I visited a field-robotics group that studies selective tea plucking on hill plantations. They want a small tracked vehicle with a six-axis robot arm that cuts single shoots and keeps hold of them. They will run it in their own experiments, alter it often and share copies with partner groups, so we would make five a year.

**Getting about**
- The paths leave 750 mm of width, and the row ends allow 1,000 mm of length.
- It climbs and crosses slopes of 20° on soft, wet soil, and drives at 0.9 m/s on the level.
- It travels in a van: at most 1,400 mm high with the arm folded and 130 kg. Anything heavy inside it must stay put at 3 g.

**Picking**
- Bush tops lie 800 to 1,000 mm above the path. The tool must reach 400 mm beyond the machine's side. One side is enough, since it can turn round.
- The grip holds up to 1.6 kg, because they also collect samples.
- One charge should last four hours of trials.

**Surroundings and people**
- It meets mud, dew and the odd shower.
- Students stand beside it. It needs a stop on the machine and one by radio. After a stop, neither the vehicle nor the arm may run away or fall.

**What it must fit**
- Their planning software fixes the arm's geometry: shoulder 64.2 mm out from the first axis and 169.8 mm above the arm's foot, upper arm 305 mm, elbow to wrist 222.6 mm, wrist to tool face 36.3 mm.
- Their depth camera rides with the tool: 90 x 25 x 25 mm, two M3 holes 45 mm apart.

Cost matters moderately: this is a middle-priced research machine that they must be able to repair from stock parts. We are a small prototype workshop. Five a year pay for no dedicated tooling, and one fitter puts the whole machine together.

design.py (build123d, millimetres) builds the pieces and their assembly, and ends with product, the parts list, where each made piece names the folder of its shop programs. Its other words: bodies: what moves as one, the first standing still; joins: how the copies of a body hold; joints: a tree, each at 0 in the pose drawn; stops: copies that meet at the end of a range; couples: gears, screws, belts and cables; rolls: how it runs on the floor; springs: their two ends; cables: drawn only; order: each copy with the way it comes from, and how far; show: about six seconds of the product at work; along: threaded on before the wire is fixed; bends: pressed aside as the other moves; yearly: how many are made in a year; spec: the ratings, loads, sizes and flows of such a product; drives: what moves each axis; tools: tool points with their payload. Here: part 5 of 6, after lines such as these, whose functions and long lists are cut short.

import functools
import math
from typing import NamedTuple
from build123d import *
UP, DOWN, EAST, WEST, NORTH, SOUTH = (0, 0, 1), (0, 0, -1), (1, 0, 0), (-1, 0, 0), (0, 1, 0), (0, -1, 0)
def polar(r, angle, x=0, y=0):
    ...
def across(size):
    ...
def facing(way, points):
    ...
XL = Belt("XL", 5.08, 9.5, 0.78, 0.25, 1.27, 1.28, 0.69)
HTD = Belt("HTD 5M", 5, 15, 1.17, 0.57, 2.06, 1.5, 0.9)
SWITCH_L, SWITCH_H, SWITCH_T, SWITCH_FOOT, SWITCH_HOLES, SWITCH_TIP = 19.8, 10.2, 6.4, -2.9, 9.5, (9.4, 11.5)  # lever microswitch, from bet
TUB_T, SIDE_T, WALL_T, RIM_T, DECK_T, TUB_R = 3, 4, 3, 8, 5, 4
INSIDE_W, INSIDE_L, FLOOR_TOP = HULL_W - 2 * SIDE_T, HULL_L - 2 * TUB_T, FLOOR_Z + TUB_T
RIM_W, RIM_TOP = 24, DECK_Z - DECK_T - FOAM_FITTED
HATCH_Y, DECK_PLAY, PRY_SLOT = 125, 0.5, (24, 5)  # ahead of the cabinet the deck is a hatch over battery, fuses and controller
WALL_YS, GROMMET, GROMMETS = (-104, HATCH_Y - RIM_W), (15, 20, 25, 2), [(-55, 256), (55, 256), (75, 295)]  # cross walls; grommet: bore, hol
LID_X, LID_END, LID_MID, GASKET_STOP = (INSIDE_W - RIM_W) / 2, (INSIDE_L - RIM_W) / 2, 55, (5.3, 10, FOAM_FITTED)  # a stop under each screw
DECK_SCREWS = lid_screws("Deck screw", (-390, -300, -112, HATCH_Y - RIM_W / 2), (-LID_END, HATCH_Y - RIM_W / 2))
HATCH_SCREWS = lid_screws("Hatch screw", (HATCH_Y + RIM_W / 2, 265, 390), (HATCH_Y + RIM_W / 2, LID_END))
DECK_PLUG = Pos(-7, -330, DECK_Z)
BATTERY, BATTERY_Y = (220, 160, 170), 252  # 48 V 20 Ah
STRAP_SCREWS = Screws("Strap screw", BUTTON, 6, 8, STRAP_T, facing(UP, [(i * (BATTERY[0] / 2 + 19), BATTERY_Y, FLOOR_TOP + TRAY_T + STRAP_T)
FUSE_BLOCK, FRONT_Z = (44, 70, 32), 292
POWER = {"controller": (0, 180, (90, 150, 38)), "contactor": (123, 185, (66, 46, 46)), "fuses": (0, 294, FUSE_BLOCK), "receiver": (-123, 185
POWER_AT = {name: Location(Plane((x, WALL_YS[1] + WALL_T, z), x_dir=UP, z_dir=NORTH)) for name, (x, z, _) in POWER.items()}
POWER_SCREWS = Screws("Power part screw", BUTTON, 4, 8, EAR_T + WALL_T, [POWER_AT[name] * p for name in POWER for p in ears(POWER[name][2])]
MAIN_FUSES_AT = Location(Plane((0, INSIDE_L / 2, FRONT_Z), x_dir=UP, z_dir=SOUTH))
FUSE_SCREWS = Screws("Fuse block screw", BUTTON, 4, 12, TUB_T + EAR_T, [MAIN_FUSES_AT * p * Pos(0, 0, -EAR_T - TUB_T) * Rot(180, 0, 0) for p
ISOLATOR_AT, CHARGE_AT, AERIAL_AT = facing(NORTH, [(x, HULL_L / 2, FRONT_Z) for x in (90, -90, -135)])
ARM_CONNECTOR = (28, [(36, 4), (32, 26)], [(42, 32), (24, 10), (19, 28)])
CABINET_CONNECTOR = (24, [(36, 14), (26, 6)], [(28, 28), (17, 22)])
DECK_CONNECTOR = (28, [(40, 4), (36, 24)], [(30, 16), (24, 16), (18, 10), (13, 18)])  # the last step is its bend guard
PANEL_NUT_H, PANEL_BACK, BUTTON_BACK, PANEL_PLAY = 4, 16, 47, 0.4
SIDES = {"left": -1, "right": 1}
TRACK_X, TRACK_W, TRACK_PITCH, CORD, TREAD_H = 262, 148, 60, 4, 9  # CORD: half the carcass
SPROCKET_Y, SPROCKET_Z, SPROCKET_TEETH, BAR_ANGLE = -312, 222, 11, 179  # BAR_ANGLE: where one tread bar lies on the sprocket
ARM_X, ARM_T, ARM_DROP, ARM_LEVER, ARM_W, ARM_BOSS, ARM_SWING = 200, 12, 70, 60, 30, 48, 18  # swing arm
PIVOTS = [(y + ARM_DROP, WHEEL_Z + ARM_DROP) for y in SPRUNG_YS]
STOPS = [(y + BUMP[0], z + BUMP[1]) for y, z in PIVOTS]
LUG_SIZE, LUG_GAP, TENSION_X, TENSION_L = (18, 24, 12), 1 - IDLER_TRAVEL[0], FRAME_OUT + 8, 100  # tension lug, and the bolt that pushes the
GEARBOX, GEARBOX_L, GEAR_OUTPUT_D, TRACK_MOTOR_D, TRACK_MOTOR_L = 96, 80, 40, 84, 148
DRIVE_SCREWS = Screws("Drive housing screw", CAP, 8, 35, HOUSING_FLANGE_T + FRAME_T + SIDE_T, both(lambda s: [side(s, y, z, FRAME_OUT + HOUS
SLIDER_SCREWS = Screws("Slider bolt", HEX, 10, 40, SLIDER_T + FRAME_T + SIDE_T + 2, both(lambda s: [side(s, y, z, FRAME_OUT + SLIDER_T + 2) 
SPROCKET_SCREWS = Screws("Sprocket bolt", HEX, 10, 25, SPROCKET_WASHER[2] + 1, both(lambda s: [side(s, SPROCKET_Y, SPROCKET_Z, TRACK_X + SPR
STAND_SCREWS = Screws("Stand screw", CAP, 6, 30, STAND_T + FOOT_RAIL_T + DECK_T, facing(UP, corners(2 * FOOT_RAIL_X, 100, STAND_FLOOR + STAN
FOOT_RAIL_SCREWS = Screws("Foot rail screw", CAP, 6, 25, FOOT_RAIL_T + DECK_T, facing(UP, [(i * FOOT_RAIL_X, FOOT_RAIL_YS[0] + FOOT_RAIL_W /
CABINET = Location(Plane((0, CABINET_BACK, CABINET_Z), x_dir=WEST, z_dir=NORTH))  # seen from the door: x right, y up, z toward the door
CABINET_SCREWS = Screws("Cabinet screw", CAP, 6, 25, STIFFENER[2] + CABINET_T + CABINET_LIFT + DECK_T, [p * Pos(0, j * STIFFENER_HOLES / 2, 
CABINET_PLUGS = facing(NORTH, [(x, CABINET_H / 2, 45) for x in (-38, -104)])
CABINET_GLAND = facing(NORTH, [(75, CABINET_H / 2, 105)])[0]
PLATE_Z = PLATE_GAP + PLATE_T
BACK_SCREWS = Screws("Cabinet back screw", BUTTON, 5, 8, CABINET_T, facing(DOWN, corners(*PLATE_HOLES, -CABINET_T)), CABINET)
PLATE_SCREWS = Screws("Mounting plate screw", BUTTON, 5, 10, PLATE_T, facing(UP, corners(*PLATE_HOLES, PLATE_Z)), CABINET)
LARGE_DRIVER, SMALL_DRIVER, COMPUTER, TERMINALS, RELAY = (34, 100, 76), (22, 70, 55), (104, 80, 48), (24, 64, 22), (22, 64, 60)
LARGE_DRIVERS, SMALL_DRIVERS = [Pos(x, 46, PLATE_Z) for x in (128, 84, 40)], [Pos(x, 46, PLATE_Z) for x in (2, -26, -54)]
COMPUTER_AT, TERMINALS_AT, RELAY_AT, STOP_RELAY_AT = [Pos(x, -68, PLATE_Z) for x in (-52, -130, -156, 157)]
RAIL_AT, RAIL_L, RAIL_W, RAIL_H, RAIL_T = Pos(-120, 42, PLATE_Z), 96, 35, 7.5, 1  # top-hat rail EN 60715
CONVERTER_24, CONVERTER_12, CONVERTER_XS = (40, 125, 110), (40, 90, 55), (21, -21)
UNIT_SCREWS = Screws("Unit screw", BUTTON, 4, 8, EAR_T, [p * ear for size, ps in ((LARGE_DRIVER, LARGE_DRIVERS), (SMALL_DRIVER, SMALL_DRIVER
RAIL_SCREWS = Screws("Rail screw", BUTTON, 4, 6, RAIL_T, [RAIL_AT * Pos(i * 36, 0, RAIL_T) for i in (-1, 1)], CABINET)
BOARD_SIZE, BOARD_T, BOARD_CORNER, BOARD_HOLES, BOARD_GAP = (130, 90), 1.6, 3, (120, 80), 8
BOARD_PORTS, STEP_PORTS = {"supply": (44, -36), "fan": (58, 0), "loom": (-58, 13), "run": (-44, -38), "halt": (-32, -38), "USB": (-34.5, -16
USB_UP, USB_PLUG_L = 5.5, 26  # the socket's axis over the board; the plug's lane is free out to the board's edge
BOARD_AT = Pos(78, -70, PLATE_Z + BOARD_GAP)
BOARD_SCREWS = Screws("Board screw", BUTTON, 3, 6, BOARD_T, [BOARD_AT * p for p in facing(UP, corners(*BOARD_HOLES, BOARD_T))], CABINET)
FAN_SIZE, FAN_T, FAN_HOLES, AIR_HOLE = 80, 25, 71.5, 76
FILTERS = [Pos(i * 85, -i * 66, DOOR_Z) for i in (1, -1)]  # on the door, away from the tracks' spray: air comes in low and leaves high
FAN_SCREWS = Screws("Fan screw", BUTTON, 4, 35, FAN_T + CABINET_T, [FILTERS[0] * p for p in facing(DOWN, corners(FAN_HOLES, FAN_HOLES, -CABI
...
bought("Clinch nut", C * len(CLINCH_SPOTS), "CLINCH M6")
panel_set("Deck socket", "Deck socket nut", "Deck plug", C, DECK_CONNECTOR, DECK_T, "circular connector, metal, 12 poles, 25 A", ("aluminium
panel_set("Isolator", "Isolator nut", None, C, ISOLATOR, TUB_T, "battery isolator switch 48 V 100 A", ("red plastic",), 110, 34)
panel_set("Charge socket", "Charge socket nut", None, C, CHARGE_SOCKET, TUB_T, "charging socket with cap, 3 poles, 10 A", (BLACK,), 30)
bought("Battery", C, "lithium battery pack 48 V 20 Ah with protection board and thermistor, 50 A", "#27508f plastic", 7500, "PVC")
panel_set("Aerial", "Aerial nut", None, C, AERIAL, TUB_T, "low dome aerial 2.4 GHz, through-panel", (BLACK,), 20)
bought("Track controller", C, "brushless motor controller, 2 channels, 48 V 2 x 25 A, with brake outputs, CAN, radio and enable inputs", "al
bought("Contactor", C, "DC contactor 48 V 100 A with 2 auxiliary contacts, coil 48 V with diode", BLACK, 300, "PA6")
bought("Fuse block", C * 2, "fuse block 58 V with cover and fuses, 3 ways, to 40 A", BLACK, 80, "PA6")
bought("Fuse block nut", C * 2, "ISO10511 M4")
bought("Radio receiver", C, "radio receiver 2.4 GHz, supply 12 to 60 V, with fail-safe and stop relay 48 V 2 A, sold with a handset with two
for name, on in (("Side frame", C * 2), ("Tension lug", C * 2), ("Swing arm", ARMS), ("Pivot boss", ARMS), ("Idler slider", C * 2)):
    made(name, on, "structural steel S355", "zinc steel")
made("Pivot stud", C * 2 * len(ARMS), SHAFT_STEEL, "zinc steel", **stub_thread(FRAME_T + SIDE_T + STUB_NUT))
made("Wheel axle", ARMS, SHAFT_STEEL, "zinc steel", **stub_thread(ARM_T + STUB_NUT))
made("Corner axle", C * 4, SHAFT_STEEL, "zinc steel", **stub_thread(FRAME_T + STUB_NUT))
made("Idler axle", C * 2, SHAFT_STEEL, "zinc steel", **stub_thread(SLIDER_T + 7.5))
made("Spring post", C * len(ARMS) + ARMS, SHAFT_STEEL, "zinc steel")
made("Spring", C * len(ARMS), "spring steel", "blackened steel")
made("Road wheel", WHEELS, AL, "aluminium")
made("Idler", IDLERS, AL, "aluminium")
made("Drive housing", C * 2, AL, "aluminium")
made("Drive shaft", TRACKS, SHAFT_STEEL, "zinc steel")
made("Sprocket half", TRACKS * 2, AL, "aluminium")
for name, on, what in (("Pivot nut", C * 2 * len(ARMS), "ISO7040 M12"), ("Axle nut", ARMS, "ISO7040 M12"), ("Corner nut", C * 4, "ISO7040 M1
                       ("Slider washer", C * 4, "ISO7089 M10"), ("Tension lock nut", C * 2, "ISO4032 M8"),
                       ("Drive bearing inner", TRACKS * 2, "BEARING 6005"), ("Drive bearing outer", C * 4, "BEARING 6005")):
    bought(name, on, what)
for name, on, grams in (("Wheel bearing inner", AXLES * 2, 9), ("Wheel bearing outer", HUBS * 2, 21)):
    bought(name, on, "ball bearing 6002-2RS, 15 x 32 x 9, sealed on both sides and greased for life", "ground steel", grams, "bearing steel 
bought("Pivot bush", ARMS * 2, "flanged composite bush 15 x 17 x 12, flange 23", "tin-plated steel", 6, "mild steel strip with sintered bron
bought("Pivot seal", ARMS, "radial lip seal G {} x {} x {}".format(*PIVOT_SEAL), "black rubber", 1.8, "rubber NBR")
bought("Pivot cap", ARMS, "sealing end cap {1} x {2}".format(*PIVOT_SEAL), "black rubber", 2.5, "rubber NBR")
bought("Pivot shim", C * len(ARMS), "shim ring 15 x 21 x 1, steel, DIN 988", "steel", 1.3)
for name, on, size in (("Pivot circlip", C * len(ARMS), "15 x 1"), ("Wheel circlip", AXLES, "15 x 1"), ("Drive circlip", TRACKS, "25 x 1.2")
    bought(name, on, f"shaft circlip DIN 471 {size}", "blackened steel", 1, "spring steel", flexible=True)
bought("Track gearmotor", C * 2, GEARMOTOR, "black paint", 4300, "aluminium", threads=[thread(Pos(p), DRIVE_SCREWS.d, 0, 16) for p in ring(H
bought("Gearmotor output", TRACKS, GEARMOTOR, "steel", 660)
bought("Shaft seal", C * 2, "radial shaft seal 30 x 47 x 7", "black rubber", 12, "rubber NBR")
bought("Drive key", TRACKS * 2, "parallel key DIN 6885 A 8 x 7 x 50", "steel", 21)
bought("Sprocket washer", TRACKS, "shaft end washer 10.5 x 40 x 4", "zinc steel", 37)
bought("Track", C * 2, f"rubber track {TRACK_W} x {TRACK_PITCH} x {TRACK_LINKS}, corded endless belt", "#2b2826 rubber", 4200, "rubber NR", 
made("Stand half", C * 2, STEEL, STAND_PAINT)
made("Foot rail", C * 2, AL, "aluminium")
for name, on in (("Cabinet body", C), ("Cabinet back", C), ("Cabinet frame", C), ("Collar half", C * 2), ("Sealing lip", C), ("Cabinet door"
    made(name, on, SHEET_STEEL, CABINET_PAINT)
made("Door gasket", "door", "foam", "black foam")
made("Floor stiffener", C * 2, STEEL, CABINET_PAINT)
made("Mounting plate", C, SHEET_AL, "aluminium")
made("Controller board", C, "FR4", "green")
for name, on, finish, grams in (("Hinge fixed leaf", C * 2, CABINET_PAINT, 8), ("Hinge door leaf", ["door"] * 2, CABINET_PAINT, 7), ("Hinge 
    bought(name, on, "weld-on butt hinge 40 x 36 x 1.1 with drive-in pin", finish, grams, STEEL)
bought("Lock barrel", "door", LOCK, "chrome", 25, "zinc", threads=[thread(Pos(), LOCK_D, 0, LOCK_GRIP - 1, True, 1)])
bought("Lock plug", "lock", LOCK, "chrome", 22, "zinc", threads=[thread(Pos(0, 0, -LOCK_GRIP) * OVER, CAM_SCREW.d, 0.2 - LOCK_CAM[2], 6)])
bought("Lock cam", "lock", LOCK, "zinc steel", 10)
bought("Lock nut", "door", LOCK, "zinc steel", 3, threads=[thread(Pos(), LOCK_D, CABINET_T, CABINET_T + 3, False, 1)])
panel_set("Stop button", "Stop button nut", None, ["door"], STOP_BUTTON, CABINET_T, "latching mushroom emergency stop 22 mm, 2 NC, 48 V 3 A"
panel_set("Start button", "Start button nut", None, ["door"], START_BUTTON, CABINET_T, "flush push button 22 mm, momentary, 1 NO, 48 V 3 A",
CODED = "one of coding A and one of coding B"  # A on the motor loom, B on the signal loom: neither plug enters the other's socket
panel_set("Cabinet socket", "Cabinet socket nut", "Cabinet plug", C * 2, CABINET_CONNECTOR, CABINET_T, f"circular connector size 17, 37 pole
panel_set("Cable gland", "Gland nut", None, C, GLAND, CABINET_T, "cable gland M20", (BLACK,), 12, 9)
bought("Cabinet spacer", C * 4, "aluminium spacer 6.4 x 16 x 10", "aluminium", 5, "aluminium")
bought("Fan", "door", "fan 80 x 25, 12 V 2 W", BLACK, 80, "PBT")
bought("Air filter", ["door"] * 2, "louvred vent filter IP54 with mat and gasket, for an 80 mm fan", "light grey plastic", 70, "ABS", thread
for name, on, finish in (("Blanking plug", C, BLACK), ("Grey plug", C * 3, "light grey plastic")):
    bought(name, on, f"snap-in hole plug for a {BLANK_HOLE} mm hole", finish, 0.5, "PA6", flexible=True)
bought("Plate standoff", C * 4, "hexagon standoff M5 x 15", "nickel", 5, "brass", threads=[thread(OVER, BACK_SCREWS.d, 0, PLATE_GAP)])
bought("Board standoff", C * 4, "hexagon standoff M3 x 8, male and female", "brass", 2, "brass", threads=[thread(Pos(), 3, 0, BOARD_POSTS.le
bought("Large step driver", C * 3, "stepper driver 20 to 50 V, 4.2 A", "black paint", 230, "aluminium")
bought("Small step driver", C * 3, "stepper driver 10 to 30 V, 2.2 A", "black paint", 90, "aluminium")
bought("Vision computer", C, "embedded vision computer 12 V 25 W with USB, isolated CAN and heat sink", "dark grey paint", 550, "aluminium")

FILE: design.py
bought("Terminal block", C, "fused distribution block 48 V 30 A, 12 ways", "#3d8a4a plastic", 60, "PA6")
bought("Damping relay", C, "force-guided relay module, 6 NC and 2 NO contacts 6 A, changeover in 3 ms, coil 48 V with varistor", "grey plastic", 110, "PC")
bought("Stop relay", C, "emergency stop relay 48 V with start input, 2 instant and 2 off-delayed contacts 6 A, delay 0.5 s", "yellow plastic", 140, "PC")
bought("Equipment rail", C, "top-hat rail EN 60715 35 x 7.5", "zinc steel", 33)
bought("Arm converter", C, "DC converter 48 V to 24 V 240 W with rail clip", "aluminium", 760, "aluminium")
bought("Computer converter", C, "DC converter 48 V to 12 V 60 W with rail clip", "grey plastic", 220, "PC")

for name, on in (("Base tray", C), ("Base box", C), ("Box lid", C), ("Cover spacer", "upper arm"), ("Arm cover", "upper arm"), ("Side cover", "forearm")):
    made(name, on, "PETG", WHITE)
for on, names in {"chassis": ("Base plate", "J1 housing"), "turret": ("J1 spindle", "Platform", "Turret", "Motor support", "Arm rest"), "upper arm": ("Tension ring", "Upper arm", "Elbow cup"),
                  "elbow": ("Spindle retainer", "J4 housing", "J4 motor mount"), "forearm": ("J5 motor mount", "J5 housing", "Side plate"), "carrier": ("Carrier", "Belt clamp"),
                  "wrist": ("Support arm", "J6 housing", "J6 cap"), "flange": ("Tool flange",)}.items():
    for name in names:
        made(name, on, AL, "aluminium")
made("Motor mount", ["chassis", "upper arm"], AL, "aluminium")
for name, on in (("J2 spindle", "upper arm"), ("J3 spindle", "elbow")):
    made(name, on, "aluminium 7075-T6", "aluminium")
made("Forearm shaft", "forearm", RACE_STEEL, "ground steel")
made("Bearing post", "wrist", RACE_STEEL, "ground steel")
made("Idler pin", "forearm", "stainless steel 303", "stainless steel")
panel_set("Arm socket", "Arm socket nut", "Arm plug", C * 2, ARM_CONNECTOR, PRINT_WALL, f"circular connector size 23, 37 poles, 5 A, {CODED}", ("aluminium", BLACK), 45)
for joint, m, on, output in (("J1", J1_MOTOR, "chassis", "J1 pinion"), ("J2", J2_MOTOR, "turret", "upper arm"), ("J3", J3_MOTOR, "upper arm", "J3 pinion"), ("J4", J4_MOTOR, "elbow", "J4 pinion"), ("J6", J6_MOTOR, "wrist", "flange")):
    geared_motor(joint, m, on, output)
bought("J5 motor", "forearm", J5_MOTOR.name, "black paint", J5_MOTOR.grams[1], threads=[thread(p, J5_MOTOR.screw, 0, 5) for p in motor_holes(J5_MOTOR)])
bought("J5 encoder", "forearm", J5_MOTOR.name, BLACK, J5_MOTOR.grams[2], "PC")
bought("Lead screw", "lead screw", J5_MOTOR.name, "steel", J5_MOTOR.grams[3], "stainless steel 304", threads=[thread(OVER, J5_MOTOR.shaft, 3, J5_MOTOR.reach - 6, True, 2)])
bought("Lead nut", "carrier", "flanged lead screw nut Tr8 x 2", "brass", 14, "brass", threads=[thread(Pos(0, 0, -CARRIER_T / 2), J5_MOTOR.shaft, -NUT_BARREL[1], NUT_FLANGE[1], False, 2)])
for joint, b, count, fixed, turning in (("J1", J1_BEARING, 2, "chassis", "turret"), ("J2", J2_BEARING, 2, "turret", "upper arm"), ("J3", J3_BEARING, 1, "upper arm", "elbow"), ("J6", J6_BEARING, 1, "wrist", "flange")):
    taper_bearing(joint, b, count, fixed, turning)
toothed("J1 pulley", "turret", XL, J1_TEETH[0], 210)
toothed("J3 pulley", "elbow", HTD, J3_TEETH[1], 82)
toothed("Timing hub", "forearm", XL, J4_TEETH[0], 52, threads=[thread(Pos(0, 0, -J4_BELT_Z) * place, d, r - J4_COLLAR_D / 2, r - SHAFT_D / 2)
                                                               for place, d, r in ((J4_STRIKER.places[0], J4_STRIKER.d, spots(J4_STRIKER)[0].Y), (SHAFT_SCREWS.places[2], SHAFT_SCREWS.d, spots(SHAFT_SCREWS)[2].X))])
toothed("Wrist wheel", "wrist", XL, J5_TEETH[0], 11)
bought("Belt idler", "belt idler", f"timing idler XL, {J5_TEETH[1]} teeth, plain bore 8", BLACK, 7, "acetal (POM)")
for name, belt, teeth, screws, grams in (("J1 pinion", XL, J1_TEETH[1], J1_PINION_SCREW, 18), ("J3 pinion", HTD, J3_TEETH[0], J3_PINION_SCREW, 86), ("J4 pinion", XL, J4_TEETH[1], J4_PINION_SCREW, 8)):
    toothed(name, name, belt, teeth, grams, threads=[thread(screws.places[0], screws.d, 0.5, screws.length)])
for name, on, belt, teeth in (("J1 belt", C, XL, J1_TEETH), ("J3 belt", "upper arm", HTD, J3_TEETH), ("J4 belt", "elbow", XL, J4_TEETH), ("J5 belt", "forearm", XL, J5_TEETH)):
    timing_belt(name, on, belt, teeth[2])
SWITCH, LONG_SWITCH = (f"subminiature microswitch with {lever}, 20 x 10, 5 A" for lever in ("lever", "long lever"))
bought("Home switch", ["chassis", "upper arm", "forearm", "turret"], SWITCH, BLACK, 2, "PA6")
bought("Long lever switch", ["elbow", "wrist"], LONG_SWITCH, BLACK, 2, "PA6")
for name, on, what in (("Switch lever", ["chassis", "upper arm", "forearm"], SWITCH), ("Pressed lever", "turret", SWITCH), ("Long lever", ["elbow", "wrist"], LONG_SWITCH)):
    bought(name, on, what, "stainless steel", 0.2, "stainless spring steel 301", flexible=True)
for name, on, what in (("Box nut", C * 2, "ISO10511 M4"), ("J2 striker", "upper arm", "ISO2338 3x20"), ("Rest pin", "upper arm", "ISO2338 {}x{}".format(*REST_PIN)), ("J3 striker", "elbow", f"ISO2338 3x{J3_STRIKER_L}"), ("Wheel dowel", ["wrist"] * 2, "ISO2338 3x12"),
                       ("Screw bearing inner", "lead screw", "BEARING 688"), ("Screw bearing outer", "forearm", "BEARING 688")):
    bought(name, on, what)
for name, on, what, grams in (("J3 thrust bearing", "elbow", "needle thrust bearing AXK 3552 with two washers AS 3552", 28), ("J4 needle bearing", ["elbow"] * 2, "needle bearing B 1616, 25.4 x 31.75 x 25.4", 45),
                              ("J4 thrust bearing", ["forearm"] * 2, "needle thrust bearing NTA 1625 with two washers TRA 1625", 15), ("J5 needle bearing", "forearm", "needle bearing HK1612, 16 x 22 x 12", 12),
                              ("Guide rod", ["forearm"] * 2, f"hardened linear shaft {ROD_D} g6 x {ROD_L}", 14), ("Linear bearing", ["carrier"] * 4, "linear ball bush LM5UU, 5 x 10 x 15", 4), ("J3 key", "elbow", "parallel key DIN 6885 A 4 x 4 x 20", 2), ("J3 washer", "elbow", "shaft end washer 4.3 x 18 x 3", 5)):
    bought(name, on, what, "ground steel", grams)
bought("J6 washer", "flange", "large washer ISO 7093 M3, 9 x 0.8", "zinc steel", 0.3)
bought("J1 shim", "turret", "shim ring {} x {} x {}, steel, DIN 988".format(*J1_SHIM), "steel", 2.5)
bought("J5 shim", "wrist", "shim ring {} x {} x {}, steel, DIN 988".format(*J5_SHIM), "steel", 0.3)
bought("J1 striker", "turret", "aluminium spacer 8.4 x 18 x 4", "aluminium", 2, "aluminium")
bought("J4 striker spacer", "forearm", "aluminium spacer {} x {} x {}".format(*J4_CAM), "aluminium", 0.2, "aluminium")
bought("Elbow standoff", "elbow", f"hexagon standoff M4 x {ELBOW_POST[1]}, male and female, steel", "zinc steel", 13,
       threads=[thread(Pos(), ELBOW_CLIP_SCREW.d, 0, ELBOW_POST[2], True), thread(Pos(0, 0, ELBOW_POST[1]), ELBOW_CLIP_SCREW.d, 0, ELBOW_CLIP_SCREW.length)])
bought("Base sleeve", C * len(BASE_SCREWS.places), "aluminium spacer 8.4 x 14 x 18", "aluminium", 5, "aluminium")
bought("Cable tie", C, "cable tie 4.8 x 200, nylon", WHITE, 1, "PA6", flexible=True)
bought("Conduit clip", C, f"nylon cable clamp for {LOOM_D} mm, screw M4", BLACK, 1, "PA6")
bought("Cable clip", "forearm", f"nylon cable clamp for {FORE_LOOM_D} mm, screw M4", BLACK, 0.8, "PA6")
bought("Turret clip", "turret", f"nylon cable clamp for {J2_CABLE_D} mm, screw M4", BLACK, 0.6, "PA6")
for name, on, d, grams in (("Elbow clip", "elbow", BRANCH_D, 0.9), ("Wrist clip", "wrist", WRIST_LOOM_D, 0.6), ("Tool clip", "flange", TOOL_LOOM_D, 0.5)):
    bought(name, on, f"nylon cable clamp for {d} mm, screw M4", BLACK, grams, "PA6")
bought("J5 thrust washer", ["wrist"] * 2, "thrust washer 16 x 30 x 1, bronze with PTFE", "bronze", 4, "phosphor bronze")

for name, on in (("Tool body", "flange"), ("Drive finger", JAWS[0]), ("Idle finger", JAWS[1])):
    made(name, on, "PETG", BLACK)
made("Blade", JAWS[0], "stainless steel 420", "stainless steel")
made("Camera bracket", "flange", SHEET_AL, "black anodised")
made("Pivot plate", "flange", SHEET_AL, "black anodised")
made("Anvil", JAWS[1], AL, "aluminium")
made("Pad", JAWS, "foam", "dark grey foam")
bought("Camera", "flange", "stereo depth camera 90 x 25 x 25, USB 5 V 3.5 W", "dark grey paint", 72, "aluminium", threads=[thread(Pos(p.X, 0) * OVER, CAMERA_SCREWS.d, 0, 4) for p in spots(CAMERA_SCREWS)])
SERVO = "servo 40 x 20 with metal gears and disc horn, 5 V 2 A, stall torque 2.8 N m at 5 V"
bought("Servo", "flange", SERVO, BLACK, 62, "PA6")
bought("Servo output", JAWS[0], SERVO, "aluminium", 4, "aluminium", threads=[thread(p, HORN_SCREWS.d, 0, HORN_T) for p in HORN_HOLES])
bought("Finger bush", [JAWS[1]] * 2, "sintered bronze bush 6 x 10 x 10", "bronze", 3.3, "sintered bronze")
bought("Finger shim", "flange", "shim ring {} x {} x {}, steel, DIN 988".format(*FINGER_SHIM), "steel", 0.7)
bought("Pivot insert", "flange", f"INSERT M5x{INSERT[1]}")
bought("Shoulder screw", "flange", "shoulder screw ISO 7379 {} x {}, M5".format(*SHOULDER_SCREW), "blackened steel", 9, threads=[thread(Pos(), 5, 0, SHOULDER_SCREW[4], True)])


def every(*names):
    """All copies of the pieces named; a copy or a group stands for itself."""
    return [copy for name in names for copy in ([f"{name}-{k + 1}" for k in range(len(PARTS[name][0]))] if name in PARTS else [name])]


def of_side(k, *names, sets=1):
    """The copies on the left (0) or right (1), of pieces that are listed left before right, in so many sets."""
    return [copy for name in names for n, copy in enumerate(every(name)) if n * 2 * sets // len(every(name)) % 2 == k]


def pairs(first, second, join):
    a, b = every(*first) if isinstance(first, list) else every(first), every(*second) if isinstance(second, list) else every(second)
    return [[copy, b[k % len(b)], join] for k, copy in enumerate(a)]


BODIES = {"chassis": []}
for name, (owners, _) in PARTS.items():
    for copy, body in zip(every(name), owners):
        BODIES.setdefault(body, []).append(copy)

HUB_COPIES = [copy for k in (0, 1) for copy in of_side(k, "Road wheel", "Idler")]
AXLE_COPIES = [copy for k in (0, 1) for rear, front in [of_side(k, "Corner axle")] for copy in (rear, *of_side(k, "Wheel axle"), front, *of_side(k, "Idler axle"))]
FRAME_COPIES = [f"Side frame-{k + 1}" for k in (0, 1) for _ in PIVOTS]
# Screws in metal, and the idlers' thin nuts, go in with medium thread locker; the screws that draw on the taper bearings of J2, J3 and J6 are set to no play first.
JOINS = [
    *pairs(["Hull side", "Cross wall", "Battery tray", "Hull rim"], "Hull tub", "weld"),  # TIG
    *pairs("Hull side", "Hull rim", "weld"),  # the rim is seal-welded from below all round, to sides and tub: it is the gutter's floor
    *pairs("Cross wall", "Hull rim", "weld"),  # stitched
    *pairs("Wall clinch nut", "Cross wall-2", "press"),
    *pairs("Grommet", sorted(every("Cross wall") * len(GROMMETS)), "snap"),
    *pairs("Deck gasket", "Hull rim", "glue"),
    *pairs("Battery pad", "Battery strap", "glue"),
    *pairs("Tension lug", "Side frame", "weld"),
    *pairs(["Stand half-1"], ["Stand half-2"], "weld"),
    *pairs(["Cabinet frame", "Floor stiffener", "Hinge fixed leaf"], "Cabinet body", "weld"),
    *pairs("Cabinet back", "Cabinet body", "weld"),  # seal-welded all round, as are frame, collar and lip
    *pairs("Collar half", "Cabinet frame", "weld"), *pairs("Collar half", "Sealing lip", "weld"),
    *pairs("Hinge door leaf", "Cabinet door", "weld"),
    *pairs("Hinge pin", "Hinge fixed leaf", "press"),
    *pairs(["Blanking plug", "Grey plug"], "Cabinet back", "snap"),
    *pairs("Door gasket", "Cabinet door", "glue"),
    *pairs("Clinch nut", "Deck", "press"),
    *pairs("Spring post", FRAME_COPIES + every("Swing arm"), "press"),
    *pairs("Pivot boss", "Swing arm", "weld"),  # a fillet on each side
    *pairs(["Pivot bush", "Pivot seal", "Pivot cap"], "Pivot boss", "press"),
    *pairs("Pivot circlip", "Pivot stud", "snap"),
    *pairs("Wheel circlip", AXLE_COPIES, "snap"),
    *pairs("Drive circlip", "Drive shaft", "snap"),
    *pairs("Wheel bearing outer", HUB_COPIES, "press"),
    *pairs(["Drive bearing outer", "Shaft seal"], "Drive housing", "press"),
    *pairs("Drive bearing inner", "Drive shaft", "press"),
    *pairs(["Arm converter", "Computer converter"], "Equipment rail", "clamp"),  # by their spring clips, which aren't drawn
    *pairs("J1 bearing cup", "J1 housing", "press"), *pairs("J1 bearing cone-1", "J1 spindle", "press"),
    *pairs("J2 bearing cup", "Turret", "press"), *pairs("J2 bearing cone-2", "J2 spindle", "press"),
    *pairs("J3 bearing cup", "Elbow cup", "press"),
    # The cones that are set slide on wet with a weak retaining compound, which keeps them from fretting the aluminium
    *pairs("J1 bearing cone-2", "J1 spindle", "glue"), *pairs("J2 bearing cone-1", "J2 spindle", "glue"), *pairs("J3 bearing cone", "J3 spindle", "glue"),
    *pairs("J6 bearing cup", "J6 housing", "press"), *pairs("J6 bearing cone", "Tool flange", "press"),
    *pairs("J2 gearbox", "Motor support", "clamp"),
    *pairs(["J2 striker", "Rest pin"], "Upper arm", "press"),
    *pairs(["J3 striker", "J4 needle bearing"], "J4 housing", "press"),
    *pairs(["Forearm shaft", "Screw bearing outer"], "J5 housing", "press"),
    *pairs("Screw bearing inner", "Lead screw", "press"),  # a push fit, which lets the lead screw draw out with its motor
    *pairs("Linear bearing", "Carrier", "glue"),  # it cures with the bushes on their rods, their ball rows astride the line from lead screw to belt clamp
    *pairs("J5 needle bearing", "Side plate", "press"),
    *pairs("Wheel dowel", "Support arm", "press"),
    *pairs("Pivot insert", "Tool body", "press"),  # melted in with a hot tip
    *pairs("Finger bush", "Idle finger", "press"),
    *pairs("Pad", ["Drive finger", "Idle finger"], "glue"),
]


def hinge(name, on, moves, frame, axis=UP, **more):
    return {"name": name, "type": "hinge", "on": on, "moves": moves, "at": point(frame, 0, 0, 0), "axis": way(frame, axis), **more}


def across_hull(name, on, place, **more):
    return hinge(name, on, name, Pos(place.position), WEST, **more)


CARRIER_RANGE = [J5_PITCH_R * math.radians(a) for a in J5_RANGE]
JOINTS = [
    *[across_hull(name, "chassis", p) for name, p in zip(TRACKS, at_drive(TRACK_X))],
    *[across_hull(name, "chassis", p, range=[0, ARM_SWING], holds_by="load") for name, p in zip(ARMS, at_pivots(ARM_X + ARM_T / 2))],
    *[across_hull(name, on, p) for name, on, p in zip(HUBS, AXLES, hubs(TRACK_X))],
    hinge("door", "chassis", "door", HINGES[0], NORTH, range=[0, 180], after={"lock": 90}, holds_by="hand"),
    hinge("lock", "door", "lock", CABINET * LOCK_AT, range=[0, 90], holds_by=["Lock plug-1", "Lock barrel-1"]),
    hinge("J1", "chassis", "turret", BASE, range=J1_RANGE),
    hinge("J2", "turret", "upper arm", SHOULDER, range=J2_RANGE),
    hinge("J3", "upper arm", "elbow", ELBOW, range=J3_RANGE),
    hinge("J4", "elbow", "forearm", FORE, range=J4_RANGE),
    hinge("J5", "forearm", "wrist", HAND, EAST, range=J5_RANGE),
    hinge("J6", "wrist", "flange", HAND, range=J6_RANGE),
    hinge("J1 pinion", "chassis", "J1 pinion", J1_PINION_SCREW.frame),
    hinge("J3 pinion", "upper arm", "J3 pinion", J3_PINION_SCREW.frame),
    hinge("J4 pinion", "elbow", "J4 pinion", J4_PINION_SCREW.frame),
    hinge("belt idler", "forearm", "belt idler", J5_IDLER_AT),
    hinge("lead screw", "forearm", "lead screw", FORE),
    {**hinge("carrier", "forearm", "carrier", FORE * CARRIER_AT, range=CARRIER_RANGE), "type": "slide"},
    hinge("gripper", "flange", JAWS[0], FINGERS[0], range=[FINGER_PRESS, FINGER_OPEN]),
    hinge("idle finger", "flange", JAWS[1], FINGERS[1]),
]
COUPLES = [
    *[{"follows": name, "drive": TRACKS[k], "between": [copy, f"Sprocket half-{k + (3 if name in IDLERS else 1)}"], "belt": f"Track-{k + 1}"} for name, copy in zip(HUBS, HUB_COPIES) for k in [int(name.startswith("right"))]],
    {"follows": "J1 pinion", "drive": "J1", "between": ["J1 pinion-1", "J1 pulley-1"], "belt": "J1 belt-1"},
    {"follows": "J3 pinion", "drive": "J3", "between": ["J3 pinion-1", "J3 pulley-1"], "belt": "J3 belt-1"},
    {"follows": "J4 pinion", "drive": "J4", "between": ["J4 pinion-1", "Timing hub-1"], "belt": "J4 belt-1"},
    {"follows": "belt idler", "drive": "J5", "between": ["Belt idler-1", "Wrist wheel-1"], "belt": "J5 belt-1"},
    {"follows": "carrier", "drive": "J5", "ratio": math.radians(J5_PITCH_R), "between": ["Belt clamp-1", "Wrist wheel-1"], "belt": "J5 belt-1"},  # the carrier drives the wrist, clamped to the belt's straight run
    {"follows": "lead screw", "drive": "carrier", "ratio": -360 / SCREW_LEAD, "between": ["Lead screw-1", "Lead nut-1"], "starts": 1},
    {"follows": "idle finger", "drive": "gripper", "ratio": -1, "between": ["Idle finger-1", "Drive finger-1"]},
]

# ================================================================ order of assembly


def put(direction, travel, *names):
    return {"put": every(*names), "from": list(direction), "travel": travel}


def along(names, *moves):
    return {"put": every(*names), "path": [list(move) for move in moves]}


def first(*names):
    return {"put": every(*names)}


def wound(name):
    """An endless belt or track is worked over its wheels while its motor or idler is slid back"""
    return {"put": every(name), "in_place": "wound"}


def group(name, *steps):
    return {"group": name, "steps": list(steps)}


def screw_in(screws, copies=None):
    names = every(screws.name)
    copies = copies or names
    return put(way(screws.frame * screws.places[names.index(copies[0])]), screws.length + 2, *copies)


def motor(joint):
    return every(*(f"{joint} {part}" for part in ("gearbox", "motor", "encoder", "motor shaft")))

def running_gear(k, s):
    out, inward = (s, 0, 0), (-s, 0, 0)
    key_way = way(at_drive(0)[k], EAST)

    def own(*names, sets=1):
        return of_side(k, *names, sets=sets)

    def rings(name, n):
        return [own(f"{name} {part}", sets=2)[n] for part in ("inner", "outer")]

    steps = [
        group(f"frame {k}", first(*own("Side frame")), put(out, 25, *own("Tension lug")), put(out, 45, *own("Spring post", sets=2)[:len(PIVOTS)]),
              put(out, 40, *own("Corner axle")), put(inward, 25, *own("Corner nut"))),
        put(out, 40, f"@frame {k}"), put(out, 40, *own("Pivot stud", sets=2)),
        *[along([nut], (-s * 45, 0, 0), *[(0, RIM_W, 0)] * (abs(y - HATCH_Y) < RIM_W), (0, 0, 230)) for nut, (y, _) in zip(own("Pivot nut", sets=2), PIVOTS + STOPS)],
        along(own("Track gearmotor", "Gearmotor output"), (-s * 40, 0, 0), (0, 0, 200)),
        # The outer bearing is pressed on the bare shaft; the inner one goes in last, under a sleeve that bears on both its rings, with shaft and housing on the anvil
        group(f"shaft {k}", first(*own("Drive shaft")), put(inward, 130, *rings("Drive bearing", 1))),
        group(f"drive {k}", first(*own("Drive housing")), put(out, 150, f"@shaft {k}"), put(inward, 100, *rings("Drive bearing", 0)),
              put(out, 80, *own("Shaft seal")), put(inward, 90, *own("Drive circlip")), put(key_way, 10, *own("Drive key", sets=2))),
        put(out, 120, f"@drive {k}"), screw_in(DRIVE_SCREWS, own(DRIVE_SCREWS.name)),
        group(f"slider {k}", first(*own("Idler slider")), put(out, 30, *own("Idler axle")), put(inward, 15, *own("Idler nut"))),
        put(out, 40, f"@slider {k}"), put(out, 20, *own("Slider washer")), screw_in(SLIDER_SCREWS, own(SLIDER_SCREWS.name)), along(own("Slider nut"), (-s * 45, 0, 0), (0, -25, 0), (0, 0, 120)),
        group(f"tension {k}", first(*own("Tension bolt")), put(NORTH, TENSION_L, *own("Tension lock nut"))), put(SOUTH, LUG_GAP + LUG_SIZE[2] + 2, f"@tension {k}"),
    ]
    for n, arm in enumerate(own("Swing arm")):
        near_bush, far_bush = own("Pivot bush", sets=2)[n::len(PIVOTS)]
        steps += [group(arm, first(arm), put(out, 35, own("Pivot boss")[n]), put(inward, 20, near_bush, own("Spring post", sets=2)[len(PIVOTS) + n]), put(out, 25, far_bush), put(inward, 10, own("Pivot seal")[n]),
                        put(out, 35, own("Wheel axle")[n]), put(inward, 20, own("Axle nut")[n])), put(out, 60, f"@{arm}")]
    steps += [put(out, 15, *own("Pivot shim")), put(out, 15, *own("Pivot circlip")), put(out, 10, *own("Pivot cap")), put(out, 130, *own("Spring"))]
    wheels = own("Road wheel", "Idler")
    for n, wheel in enumerate(wheels):
        steps += [group(wheel, first(wheel), put(inward, 15, *rings("Wheel bearing", n)), put(out, 15, *rings("Wheel bearing", len(wheels) + n))), put(out, 80, f"@{wheel}")]
    inner, outer = own("Sprocket half", sets=2)
    return [*steps, put(out, 15, *own("Wheel circlip")), put(out, 70, inner), wound(f"Track-{k + 1}"), put(out, 110, outer), put(out, 10, *own("Sprocket washer")), screw_in(SPROCKET_SCREWS, own(SPROCKET_SCREWS.name))]


NEAR, FAR, AHEAD, BEHIND = way(SHOULDER), way(SHOULDER, DOWN), way(FORE), way(FORE, DOWN)
OUTWARD, INWARD, ABOVE, BELOW = way(HAND), way(HAND, DOWN), way(HAND, NORTH), way(HAND, SOUTH)
ORDER = [
    first("Hull tub"), put(WEST, 20, "Hull side-1"), put(EAST, 20, "Hull side-2"), group("front wall", first("Cross wall-2"), put(SOUTH, 10, "Wall clinch nut")),
    put(UP, 240, "Cross wall-1", "Battery tray"), put(UP, 240, "@front wall"), put(UP, 20, "Hull rim"), put(SOUTH, 10, "Grommet"),
    *running_gear(0, -1), *running_gear(1, 1),
    put(UP, 20, "Deck gasket"), put(UP, 10, "Gasket stop"),
    group("deck", first("Deck"), put(DOWN, 10, "Clinch nut"), put(UP, 25, "Deck socket"), put(DOWN, 20, "Deck socket nut")), put(UP, 40, "@deck"), screw_in(DECK_SCREWS),

    group("door", first("Cabinet door"), put(WEST, 20, "Hinge door leaf"), put(SOUTH, 25, "Door gasket"), put(NORTH, 60, "Stop button", "Start button"), put(SOUTH, 50, "Stop button nut", "Start button nut"), put(NORTH, 40, "Lock barrel", "Lock plug"), put(SOUTH, 30, "Lock nut"),
          put(SOUTH, 10, "Lock cam"), screw_in(CAM_SCREW), put(NORTH, 10, "Air filter"), put(SOUTH, 30, "Fan"), screw_in(FAN_SCREWS), screw_in(FILTER_SCREWS)),
    group("cabinet", first("Cabinet body"), along(["Floor stiffener"], (0, 0, 10), (0, 180, 0)), put(SOUTH, 10, "Cabinet back"), put(NORTH, 10, "Cabinet frame"), put(NORTH, 10, "Collar half-1"), put(NORTH, 20, "Collar half-2"),
          put(NORTH, 10, "Sealing lip"), put(WEST, 20, "Hinge fixed leaf"), put(SOUTH, 12, "Blanking plug", "Grey plug"), put(NORTH, 200, "Plate standoff"), screw_in(BACK_SCREWS),
          put(UP, 25, "Cabinet socket", "Cable gland"), put(DOWN, 20, "Cabinet socket nut", "Gland nut")),
    put(UP, 20, "Cabinet spacer"), put(UP, 40, "@cabinet"), along([CABINET_SCREWS.name], (0, 0, 50), (0, 200, 0)),
    group("panel", first("Mounting plate"), put(NORTH, 20, "Large step driver", "Small step driver", "Vision computer", "Terminal block", "Damping relay", "Stop relay", "Equipment rail", "Board standoff"), screw_in(UNIT_SCREWS), screw_in(RAIL_SCREWS),
          put(EAST, 100, "Arm converter"), put(EAST, 60, "Computer converter"), put(NORTH, 20, "Controller board"), screw_in(BOARD_SCREWS)),
    put(NORTH, 200, "@panel"), screw_in(PLATE_SCREWS),
    along(["@door"], (-7.4, 0, 0), (0, 60, 0)), put(UP, HINGE_L + 5, "Hinge pin"),
    put(UP, 10, "Foot rail"), screw_in(FOOT_RAIL_SCREWS), group("stand", first("Stand half-1"), put(EAST, 20, "Stand half-2")), put(UP, 30, "@stand"), screw_in(STAND_SCREWS),

    group("turret", first("Turret"), put(FAR, 25, "J2 bearing cup-1"), put(NEAR, 25, "J2 bearing cup-2")),
    group("platform", first("Platform"), put(UP, 10, "Arm rest"), screw_in(REST_SCREWS)),
    group("J1 spindle", first("J1 spindle"), put(UP, 70, "J1 bearing cone-1")),
    group("J1 unit", first("J1 housing"), put(DOWN, 30, "J1 bearing cup-1"), put(UP, 30, "J1 bearing cup-2"), put(DOWN, 90, "@J1 spindle"), put(UP, 30, "J1 bearing cone-2"), put(UP, 10, "J1 shim"),
          put(UP, 15, "@platform"), screw_in(PLATFORM_SCREWS), put(EAST, 10, "J1 striker"), screw_in(J1_STRIKER), put(UP, 20, "Turret clip"), screw_in(TURRET_CLIP_SCREW),
          put(UP, 20, "@turret"), screw_in(TURRET_SCREWS), put(UP, 20, "Motor support"), screw_in(SUPPORT_SCREWS), put(WEST, 15, "Home switch-1", "Switch lever-1"), screw_in(J1_SWITCH_SCREWS)),
    group("J1 drive", first(*motor("J1")), put(DOWN, 35, "Motor mount-1"), screw_in(J1_MOTOR_SCREWS), put(DOWN, 30, "J1 pinion"), screw_in(J1_PINION_SCREW)),
    group("base", first("Base plate"), put(UP, 30, "@J1 unit"), screw_in(J1_HOUSING_SCREWS), put(DOWN, 20, "J1 pulley"), screw_in(J1_PULLEY_SCREWS), put(UP, 40, "@J1 drive"), screw_in(J1_MOUNT_SCREWS), wound("J1 belt")),
    put(UP, 20, "Base tray"), put(UP, 20, "Base sleeve"), put(UP, 40, "@base"), screw_in(BASE_SCREWS), put(UP, 20, "Conduit clip"), screw_in(BASE_CLIP_SCREW),
    put(UP, 90, "Base box"), screw_in(BOX_SCREWS), put(DOWN, 15, "Box nut"), put(EAST, 25, "Arm socket"), put(WEST, 20, "Arm socket nut"), put(UP, 15, "Box lid"), screw_in(LID_SCREWS),

    put(NEAR, 15, "Home switch-4", "Pressed lever"), screw_in(J2_SWITCH_SCREWS), group("J2 spindle", first("J2 spindle"), put(FAR, 50, "J2 bearing cone-2")), put(NEAR, 70, "@J2 spindle"),
    put(FAR, 60, "J2 bearing cone-1"), put(FAR, 60, "Tension ring"), screw_in(RING_SCREWS), put(FAR, 90, *motor("J2")), screw_in(CLAMP_SCREWS),
    group("upper arm", first("Upper arm"), put(FAR, 20, "Elbow cup", "J2 striker", "Rest pin"), put(FAR, 20, "Home switch-2", "Switch lever-2"), screw_in(CUP_SCREWS), screw_in(J3_SWITCH_SCREWS), put(NEAR, 25, "J3 bearing cup"),
          put(NEAR, 15, "Motor mount-2"), screw_in(J3_MOUNT_SCREWS), put(FAR, 70, *motor("J3")), screw_in(J3_MOTOR_SCREWS), put(NEAR, 35, "J3 pinion"), screw_in(J3_PINION_SCREW)),
    put(NEAR, 150, "@upper arm"), screw_in(UPPER_SCREWS),
    group("J4 drive", first(*motor("J4")), put(BEHIND, 35, "J4 motor mount"), screw_in(J4_MOTOR_SCREWS), put(BEHIND, 25, "J4 pinion"), screw_in(J4_PINION_SCREW), put(BEHIND, 15, "Long lever switch-1", "Long lever-1"), screw_in(J4_SWITCH_SCREWS)),
    group("elbow", first("J4 housing"), put(BEHIND, 35, "J4 needle bearing-1"), put(AHEAD, 35, "J4 needle bearing-2"), put(NEAR, 15, "J3 spindle", "J3 striker"), screw_in(J3_SPINDLE_SCREWS), put(NEAR, 70, "J3 thrust bearing"),
          put(BEHIND, 100, "@J4 drive"), screw_in(J4_MOUNT_SCREWS)),
    put(FAR, 80, "@elbow"), put(NEAR, 55, "J3 bearing cone"), put(NEAR, 40, "Spindle retainer"), put(way(ELBOW, EAST), 8, "J3 key"), put(NEAR, 35, "J3 pulley"), put(NEAR, 10, "J3 washer"), screw_in(J3_END_SCREW), wound("J3 belt"),
    put(NEAR, 50, "Cover spacer"), put(NEAR, 25, "Arm cover"), screw_in(COVER_SCREWS),

    group("carrier", first("Carrier"), put(BEHIND, 20, *every("Linear bearing")[:2]), put(AHEAD, 45, *every("Linear bearing")[2:]), put(BEHIND, 40, "Lead nut"), screw_in(NUT_SCREWS),
          put(FAR, 20, "Belt clamp"), screw_in(BELT_SCREWS)),
    group("forearm", first("J5 housing"), put(FAR, 60, "@carrier"), put(AHEAD, 100, "Guide rod"), *[put(way(FORE * p), 15, copy) for copy, p in zip(every(ROD_SCREWS.name), ROD_SCREWS.places)],
          put(AHEAD, 15, "Screw bearing inner", "Screw bearing outer"), put(BEHIND, 25, "Forearm shaft"),
          screw_in(SHAFT_SCREWS, ["Shaft set screw-2"]), put(BEHIND, 140, "J4 thrust bearing-2")),
    put(AHEAD, 140, "@forearm"), put(BEHIND, 60, "J4 thrust bearing-1"),
    group("hub", first("Timing hub"), put(way(FORE, NORTH), 10, "J4 striker spacer"), screw_in(J4_STRIKER)), put(BEHIND, 60, "@hub"), screw_in(SHAFT_SCREWS, ["Shaft set screw-3"]), wound("J4 belt"),
    group("J5 drive", first("J5 motor mount"), put(BEHIND, 250, "J5 motor", "J5 encoder", "Lead screw"), screw_in(J5_MOTOR_SCREWS)),
    put(BEHIND, 240, "@J5 drive"), screw_in(SHAFT_SCREWS, ["Shaft set screw-1"]), put(BEHIND, 10, "Elbow standoff"), put(BEHIND, 10, "Elbow clip"), screw_in(ELBOW_CLIP_SCREW),
    group("flange", first("Tool flange"), put(INWARD, 20, "J6 cap"), put(INWARD, 20, "J6 bearing cone")),
    group("wrist", first("Support arm"), put(INWARD, 45, *motor("J6")), screw_in(J6_MOTOR_SCREWS), put(OUTWARD, 35, "J6 housing"), put(OUTWARD, 35, "J6 bearing cup"), put(OUTWARD, 30, "@flange"), screw_in(J6_CAP_SCREWS),
          put(ABOVE, 15, "Long lever switch-2", "Long lever-2"), screw_in(J6_SWITCH_SCREWS), put(OUTWARD, 10, "J6 washer"), screw_in(J6_END_SCREW), screw_in(J6_STRIKER), put(FAR, 15, "Wheel dowel"), put(FAR, 15, "Wrist wheel"),
          put(INWARD, 10, "Wrist clip"), screw_in(WRIST_CLIP_SCREW)),
    group("idler", first("Idler pin"), put(NEAR, 20, "Belt idler")),
    group("side", first("Side plate"), put(FAR, 20, "J5 needle bearing"), put(NEAR, 15, "@idler"), screw_in(DRAW_SCREW), screw_in(IDLER_SCREW), put(NEAR, 15, "Home switch-3", "Switch lever-3"), screw_in(J5_SWITCH_SCREWS), put(NEAR, 20, "J5 thrust washer-2")),
    put(FAR, 25, "J5 belt"), put(FAR, 40, "@side"), screw_in(SIDE_SCREWS), put(NEAR, 25, "Side cover"), screw_in(GUARD_SCREWS),
    put(NEAR, 70, "@wrist"), put(FAR, 20, "J5 shim"), put(FAR, 10, "J5 thrust washer-1"), put(FAR, 35, "Bearing post"), screw_in(POST_SCREW),
    put(way(FORE, NORTH), 20, "Cable clip"), screw_in(FORE_CLIP_SCREW),

    group("tool", first("Tool body"), put(BELOW, 40, "Pivot insert"), put(OUTWARD, 90, "Camera bracket"), put(OUTWARD, 90, BRACKET_SCREWS.name), put(OUTWARD, 30, "Camera"), screw_in(CAMERA_SCREWS)),
    put(OUTWARD, 20, "@tool"), put(OUTWARD, 100, TOOL_SCREWS.name), put(BELOW, 80, "Servo", "Servo output"), put(BELOW, 50, SERVO_SCREWS.name),
    *[step for k, (name, i, cutter, screws) in enumerate((("Drive finger", 1, "Blade", BLADE_SCREWS), ("Idle finger", -1, "Anvil", ANVIL_SCREWS))) for step in (
        group(name, first(name), *[put(BELOW, 15, "Finger bush-1"), put(ABOVE, 15, "Finger bush-2")] * k, put(way(FINGERS[k], (0, -i, 0)), 10, f"Pad-{k + 1}"), put(BELOW, 10, cutter), screw_in(screws)), put(BELOW, 45, f"@{name}"))],
    put(BELOW, 50, HORN_SCREWS.name), put(BELOW, 10, "Finger shim"), put(BELOW, 10, "Pivot plate"), put(BELOW, 50, "Shoulder screw"), screw_in(PIVOT_PLATE_SCREWS), put(BELOW, 10, "Tool clip"), screw_in(TOOL_CLIP_SCREW),

    # All that lies under the hatch goes in, and comes out, with the robot standing complete
    *[along([name], (0, 70, 0), (x, 0, 0), (0, 40, 0), (0, 0, 230)) for name, x in (("Contactor", -30), ("Radio receiver", 30))],
    *[along([name], (0, 90, 0), (0, 0, 230)) for name in ("Track controller", "Fuse block-2")],
    *[along([copy], (0, 80, 0), *[(-p.X / 4, 0, 0)] * (abs(p.X) > LID_X - RIM_W), (0, 0, 230)) for copy, p in zip(every(POWER_SCREWS.name), spots(POWER_SCREWS))],
    along(["Fuse block-1"], (0, -40, 0), (0, 0, 100)), screw_in(FUSE_SCREWS), put(SOUTH, 40, "Fuse block nut"),
    put(NORTH, 40, "Isolator", "Charge socket", "Aerial"), put(SOUTH, 35, "Isolator nut", "Charge socket nut", "Aerial nut"),
    put(UP, 240, "Battery"), group("strap", first("Battery strap"), put(DOWN, 170, "Battery pad")), put(UP, 240, "@strap"), screw_in(STRAP_SCREWS), put(UP, 30, "Hatch"), screw_in(HATCH_SCREWS),
    put(UP, 20, "Deck plug", "Cabinet plug"), put(EAST, 20, "Arm plug"), {"put": every("Cable tie"), "in_place": "tied"},
]

# ================================================================ cables

HULL = Location()
RED, BLUE, SLEEVE, GREY = "red rubber", "blue rubber", "black rubber", "grey rubber"


def on(body, frame, *points):
    """Points of a cable's way on one body; a place stands for its origin, and the cable leaves it along z."""
    return [(body, (frame * p).position, Vector(way(frame * p))) if isinstance(p, Location) else (body, (frame * Pos(p)).position, None) for p in points]


def at(direction, *xyz):
    return facing(direction, [xyz])[0]


def cable(d, finish, *runs):
    """It leaves its first place, runs on through those between, and enters its last."""
    stops = [stop for run in runs for stop in run]
    through = []
    for k, (body, p, direction) in enumerate(stops):
        before, after = p - stops[max(k - 1, 0)][1], stops[min(k + 1, len(stops) - 1)][1] - p
        free = sum((v.normalized() for v in (before, after) if v.length), Vector()).normalized()
        heading = free if direction is None else direction * (-1 if k == len(stops) - 1 else 1)
        through.append([body, [round(v, 1) for v in p], [round(v, 3) for v in heading]])
    return {"d": d, "finish": finish, "through": through}


def in_hull(d, finish, *points):
    return cable(d, finish, on("chassis", HULL, *points))


def in_cabinet(d, finish, *points):
    return cable(d, finish, on("chassis", CABINET, *points))


def grommets(k, aside=0, up=0):
    """Through both cross walls, from the front."""
    return facing(SOUTH, [(GROMMETS[k][0] + aside, y + WALL_T / 2, GROMMETS[k][1] + up) for y in WALL_YS[::-1]])


def terminal(name, aside, out):
    """On top of a power part."""
    return POWER_AT[name] * at(EAST, POWER[name][2][0] / 2, aside, out)


def fuse_way(place, up, aside):
    return place * Pos(up, aside, FUSE_BLOCK[2])


def plug_end(place, part):
    return place * Pos(0, 0, staircase(part[1] + part[2])[1])


def socket_back(place, u=0, v=0):
    return place * Pos(u, v, -PANEL_BACK) * OVER


def button_back(place, u=0):
    return place * Pos(u, 0, -BUTTON_BACK) * OVER


def strip(place, size, v):
    return place * Pos(0, v, size[2] + 9)


def port(xy, high=10):
    return BOARD_AT * Pos(*xy, BOARD_T + high)


def mouths(place, m):
    return [place * p * Pos(0, 0, LEAD_SOCKET[2]) for p in sockets(m)]


def tags(switch):
    return switch * at(SOUTH, 0.8, -6.4, SWITCH_T / 2)


def motor_leads(body, frame, place, m, *points):
    """Motor and encoder lead, from where they leave the loom."""
    heights = (16, 22 + (m.frame - ENCODER_W) / 2)  # the encoder's lead passes over the motor's
    return [cable(d, GREY, on(body, frame, *points, mouth * Pos(-16, 0, high) * Rot(0, 90, 0), mouth)) for d, high, mouth in zip((3.5, 2.5), heights, mouths(place, m))]


def through_clip(clip, d, direction=EAST):
    """In at one edge of a clip's ring, and out at the other."""
    return [clip * Pos(Vector(direction) * s) * at(direction, *clip_ring(d)) for s in across(CLIP_W)]


def beside(points, gap):
    """One of two looms that are tied side by side."""
    p = [Vector(q) for q in points]
    return [tuple(q + (b - a).cross(Vector(NORTH)).normalized() * gap) for a, q, b in zip(p[:1] + p, p, p[1:] + p[-1:])]


BATTERY_TOP, BATTERY_END, CONVERTER_TOP = FLOOR_TOP + BATTERY[2], BATTERY_Y + BATTERY[1] / 2 - 20, PLATE_Z + RAIL_H - 3.5 + CONVERTER_12[2]
LOOM_WAY = [(276, -150, 688), (207, -110, 623), (145, -108, 547), (91, -108, 470), (51, -112, 401), (-4, -122, 354), (-56, -120, 360), (-88, -110, 421), (-61, -106, 501), (2, -106, 546), (73, -106, 592), (136, -106, 645), (174, -102, 715)]

DRIVERS = [(p, LARGE_DRIVER) for p in LARGE_DRIVERS] + [(p, SMALL_DRIVER) for p in SMALL_DRIVERS]
CONTACTOR_IN, CONTACTOR_OUT, CONTACTOR_COIL = [terminal("contactor", *p) for p in ((12, 24), (-10, 16), (-14, 40))]
CABINET_MOTORS, CABINET_SIGNALS = CABINET_PLUGS
ARM_MOTORS, ARM_SIGNALS = BOX_PLUGS
LOOM_START, J2_START = [(x + 14, y, z) for x, y, z in (LOOM_OUT, J2_LEAD_OUT)]  # in the box, where the leads of both sockets are sleeved together
J2_JUNCTION, J3_JUNCTION, J4_JUNCTION = (84, -2, -50), (LOOM_IN[0] + 6, *LOOM_IN[1:]), (16, 50, -91)
FORE_JUNCTION, WRIST_JUNCTION, TOOL_JUNCTION, SWITCH_LEAD_D = (-6, 39.2, 124), (12, 44, -2.2), (18, -39.7, 63), 2.5  # from the elbow on, each junction lies just behind a clip
USB_AT = BOARD_AT * at(WEST, *BOARD_PORTS["USB"], BOARD_T + USB_UP)
CABLES = [
    # Hull: power
    in_hull(7, RED, at(UP, 20, BATTERY_END, BATTERY_TOP), at(NORTH, 20, 338, 305), fuse_way(MAIN_FUSES_AT, 12, -20)),
    in_hull(7, RED, fuse_way(MAIN_FUSES_AT, -10, -28), at(EAST, 56, 357, 287), ISOLATOR_AT * Pos(0, -5, -34) * OVER),
    in_hull(7, RED, ISOLATOR_AT * Pos(0, 5, -34) * OVER, (122, 330, 294), (136, 250, 286), (136, 165, 268), CONTACTOR_IN),
    in_hull(7, RED, CONTACTOR_OUT, at(WEST, 81, 120, 253), terminal("controller", 48, 16)),
    in_hull(7, SLEEVE, at(UP, -85, 195, BATTERY_TOP), at(SOUTH, -82, 165, 308), (-72, 130, 272), terminal("controller", -70, 22)),
    in_hull(5, BLUE, socket_back(CHARGE_AT), (-60, 362, 287), fuse_way(MAIN_FUSES_AT, -10, 28)),
    in_hull(5, BLUE, fuse_way(MAIN_FUSES_AT, 12, 20), at(SOUTH, -20, 338, 305), at(UP, -20, BATTERY_END, BATTERY_TOP)),
    *[in_hull(9, SLEEVE, terminal("controller", GROMMETS[k][0], 30), *grommets(k), (s * 70, -160, 284), (s * 98, -206, 302), at(UP, s * 122, -232, SPROCKET_Z + TRACK_MOTOR_D / 2)) for k, s in enumerate(SIDES.values())],
    in_hull(5, RED, CONTACTOR_OUT, (108, 138, 262), (62, 160, 284), fuse_way(POWER_AT["fuses"], -10, 24)),  # switched feed
    in_hull(5, RED, CONTACTOR_IN, (124, 138, 272), (70, 166, 304), (22, 162, 306), fuse_way(POWER_AT["fuses"], 10, 2)),  # unswitched feed
    in_hull(3, RED, fuse_way(POWER_AT["fuses"], -10, -22), (-44, 154, 276), (-100, 150, 246), terminal("receiver", 3, 13)),  # the receiver's own supply, from the unswitched 2 A way
    in_hull(9, SLEEVE, POWER_AT["fuses"] * at(NORTH, 0, FUSE_BLOCK[1] / 2, 30), *grommets(2, -2.8), (34, -230, 272), (-4, -300, 270), socket_back(DECK_PLUG, -5)),
    # Hull: aerial, handset commands, and from the deck socket CAN with the tracks' enable, the contactor's coil and auxiliary contact, the receiver's stop contact
    in_hull(3, GREY, socket_back(AERIAL_AT), (-136, 300, 285), (-134, 165, 255), terminal("receiver", -12, 10)),
    in_hull(3, GREY, terminal("receiver", 13, 10), (-94, 113, 244), terminal("controller", -72, 8)),
    *[in_hull(4, GREY, *start, *grommets(2, *polar(5.3, turn)), (48, -230, 278 + turn / 9), (12, -300, 278 + turn / 9), socket_back(DECK_PLUG, *polar(7, -turn))) for start, turn in (
        ([terminal("controller", 24, 16), (36, 138, 254), (72, 142, 278)], -48),
        ([CONTACTOR_COIL, (106, 148, 262), (88, 134, 290)], 0),
        ([terminal("receiver", -5, 6), (-112, 140, 246), (-30, 160, 262), (52, 160, 292), (76, 138, 302)], 48))],

    # Deck cable and the two trunks
    cable(9, SLEEVE, on("chassis", HULL, plug_end(DECK_PLUG, DECK_CONNECTOR), at((6, 10, -1), 10, -304, 451), (56, -240, 432), (87, -164, 444), (90, -128, 504), (60, -124, 582), (14, -118, 650), (-36, -73, 668), (-70, -14, 690)),
          on("chassis", CABINET, CABINET_GLAND * Pos(0, 0, 20) * OVER, CABINET_GLAND * Pos(0, 0, -9) * OVER, (62, 70, 128), (20, -12, 124), (-85, -62, 104), strip(TERMINALS_AT, TERMINALS, -4))),
    in_hull(TRUNK_D, SLEEVE, BASE * plug_end(ARM_MOTORS, ARM_CONNECTOR), (310, -214, 774), TIE_AT * Pos(TRUNK_D / 2, 0), *beside(LOOM_WAY, 5.6), (155, -84, 782), (85, -62, 796), (44, -51, 758), CABINET * plug_end(CABINET_MOTORS, CABINET_CONNECTOR)),
    in_hull(TRUNK_D, SLEEVE, BASE * plug_end(ARM_SIGNALS, ARM_CONNECTOR), (303, -172, 774), TIE_AT * Pos(-TRUNK_D / 2, 0), *beside(LOOM_WAY, -5.6), (156, -84, 764), (114, -58, 760), CABINET * plug_end(CABINET_SIGNALS, CABINET_CONNECTOR)),

    # Cabinet: supplies, drivers and signals
    in_cabinet(6, SLEEVE, strip(TERMINALS_AT, TERMINALS, 10), (-118, -50, 92), at(SOUTH, -99, -20.5, 112)),
    in_cabinet(4, SLEEVE, strip(TERMINALS_AT, TERMINALS, 22), (-138, -28, 70), at(SOUTH, -141, -3, 64)),
    *[in_cabinet(3, SLEEVE, at(EAST, -79, 22, 122 - k), (p.position.X - 16, 22, 121 - k), strip(p, size, -24)) for k, (p, size) in enumerate(DRIVERS)],
    *[in_cabinet(4, SLEEVE, strip(p, size, 24), (p.position.X - 6, 88, size[2] + 46), (0.3 * p.position.X - 26, 108, 72 + 2 * k), socket_back(CABINET_MOTORS, *polar(7, 60 * k))) for k, (p, size) in enumerate(DRIVERS)],
    *[in_cabinet(3, GREY, port(STEP_PORTS[k]), (p.position.X / 2 + 64 - 10 * k, -22, size[2] + 36), (p.position.X + 6, 16, size[2] + 50), strip(p, size, -8)) for k, (p, size) in enumerate(DRIVERS)],
    in_cabinet(6, GREY, port(BOARD_PORTS["loom"]), (4, -36, 90), (-66, -8, 106), (-61, 76, 105), (-58, 108, 68), at(WEST, -82, 111, 49), socket_back(CABINET_SIGNALS, 4)),
    in_cabinet(3, BLUE, strip(COMPUTER_AT, COMPUTER, 26), (-62, -20, 104), (-72, 10, 94), (-72, 80, 80), (-78, 109, 52), socket_back(CABINET_SIGNALS, -5)),
    in_cabinet(3, BLUE, strip(COMPUTER_AT, COMPUTER, -20), (-22, -87, 104), (5, -86, 80), at(DOWN, 6, -86, 48), USB_AT * Pos(0, 0, USB_PLUG_L) * OVER, USB_AT * Pos(0, 0, -5)),
    in_cabinet(3, BLUE, strip(TERMINALS_AT, TERMINALS, 3), (-116, -66, 88), (-76, -74, 102), strip(COMPUTER_AT, COMPUTER, -10)),  # CAN
    in_cabinet(3, SLEEVE, at(UP, -141, 8, CONVERTER_TOP), (-132, -30, 108), (-80, -58, 116), strip(COMPUTER_AT, COMPUTER, 0)),
    in_cabinet(3, SLEEVE, at(UP, -147, 14, CONVERTER_TOP), (-138, -40, 124), (-20, -104, 116), (100, -108, 78), port(BOARD_PORTS["supply"])),
    cable(3, SLEEVE, on("chassis", CABINET, port(BOARD_PORTS["fan"]), (136, -76, 96), (146, -108, 126), (164, -108, 154)), on("door", CABINET, (158, -80, 174), FILTERS[0] * at(EAST, FAN_SIZE / 2, 0, -FAN_T / 2))),
    # Cabinet: stop circuit. The buttons' leads hang in a loop on the hinge side
    *[cable(2.5, GREY, on("door", CABINET, button_back(button, side), (button.position.X + side + 6, 76, 124), (160 + 2.6 * k, 48, 140), (164 + 2.6 * k, 14, 168)),
            on("chassis", CABINET, (170 + 2.6 * k, -60, 148), (172 + 2.6 * k, -112, 132), (156 + k, -97 - 3 * k, 109), strip(STOP_RELAY_AT, RELAY, -12 - 4 * k)))
      for k, (button, side) in enumerate((button, side) for button in (START_AT, STOP_AT) for side in across(10))],
    in_cabinet(5, GREY, strip(TERMINALS_AT, TERMINALS, -22), (-112, -104, 92), (-40, -118, 106), (80, -100, 124), (140, -76, 116), strip(STOP_RELAY_AT, RELAY, -2)),
    in_cabinet(3, GREY, strip(STOP_RELAY_AT, RELAY, 8), (132, -64, 110), (76, -92, 92), port(BOARD_PORTS["halt"])),
    in_cabinet(3, SLEEVE, strip(STOP_RELAY_AT, RELAY, 20), (130, -56, 124), (0, -84, 136), (-126, -90, 122), strip(RELAY_AT, RELAY, -20)),
    *[in_cabinet(4, SLEEVE, strip(p, size, -38), (p.position.X - 24, -2 - 5 * k, 134), (-60, -22 - 5 * k, 142), (-134, -42 - 12 * k, 128), strip(RELAY_AT, RELAY, 20 - 12 * k)) for k, (p, size) in enumerate(DRIVERS[:3])],
    in_cabinet(3, GREY, port(BOARD_PORTS["run"]), (16, -114, 84), (-60, -116, 96), (-116, -100, 86), strip(TERMINALS_AT, TERMINALS, -14)),

    # Base and turret: phases come from the motor socket; encoders, switches, servo and camera from the signal socket
    *[cable(5, GREY, on("chassis", BASE, socket_back(p), at((-13, start[1] - p.position.Y, 0), 212, (p.position.Y + start[1]) / 2, 42 + lift), at(EAST, *start))) for start, lift in ((LOOM_START, 0), (J2_START, 6)) for p in BOX_PLUGS],
    *[cable(d, GREY, on("chassis", BASE, socket_back(p), (205, p.position.Y / 4, 52), at(WEST, TAIL_X, y, J1_LEAD_OUT[2]), (160, y, 67), (164, y, mouth.position.Z - 8), mouth))
      for d, y, p, mouth in zip((3.5, 2.5), (-1.8, 2), (ARM_MOTORS, ARM_SIGNALS), mouths(J1_MOTOR_AT, J1_MOTOR))],
    cable(3, SLEEVE, on("chassis", BASE, socket_back(ARM_SIGNALS, 0, 6), (218, 10, 26), (204, -44, 22), at(WEST, TAIL_X + 12, *SWITCH_LEAD_OUT[1:]), at(WEST, *SWITCH_LEAD_OUT), (135, -72, 14), (85, -82, -1), (46, -86, 15), (44, -82, 44), (25, -58, 48),
                        (-20, -54, 36), (-50, -22, 38), tags(J1_SWITCH))),
    cable(J2_CABLE_D, SLEEVE, on("chassis", BASE, at(WEST, *J2_START), at(WEST, *J2_LEAD_OUT), (128, 66, 38), (100, 122, 36), (60, 168, 38), (18, 150, 54), (18, 96, 98)),
          on("turret", BASE, *through_clip(TURRET_CLIP, J2_CABLE_D), at(UP, 20, -8, 143), at(NORTH, 20, 22, 174)), on("turret", SHOULDER, J2_JUNCTION)),
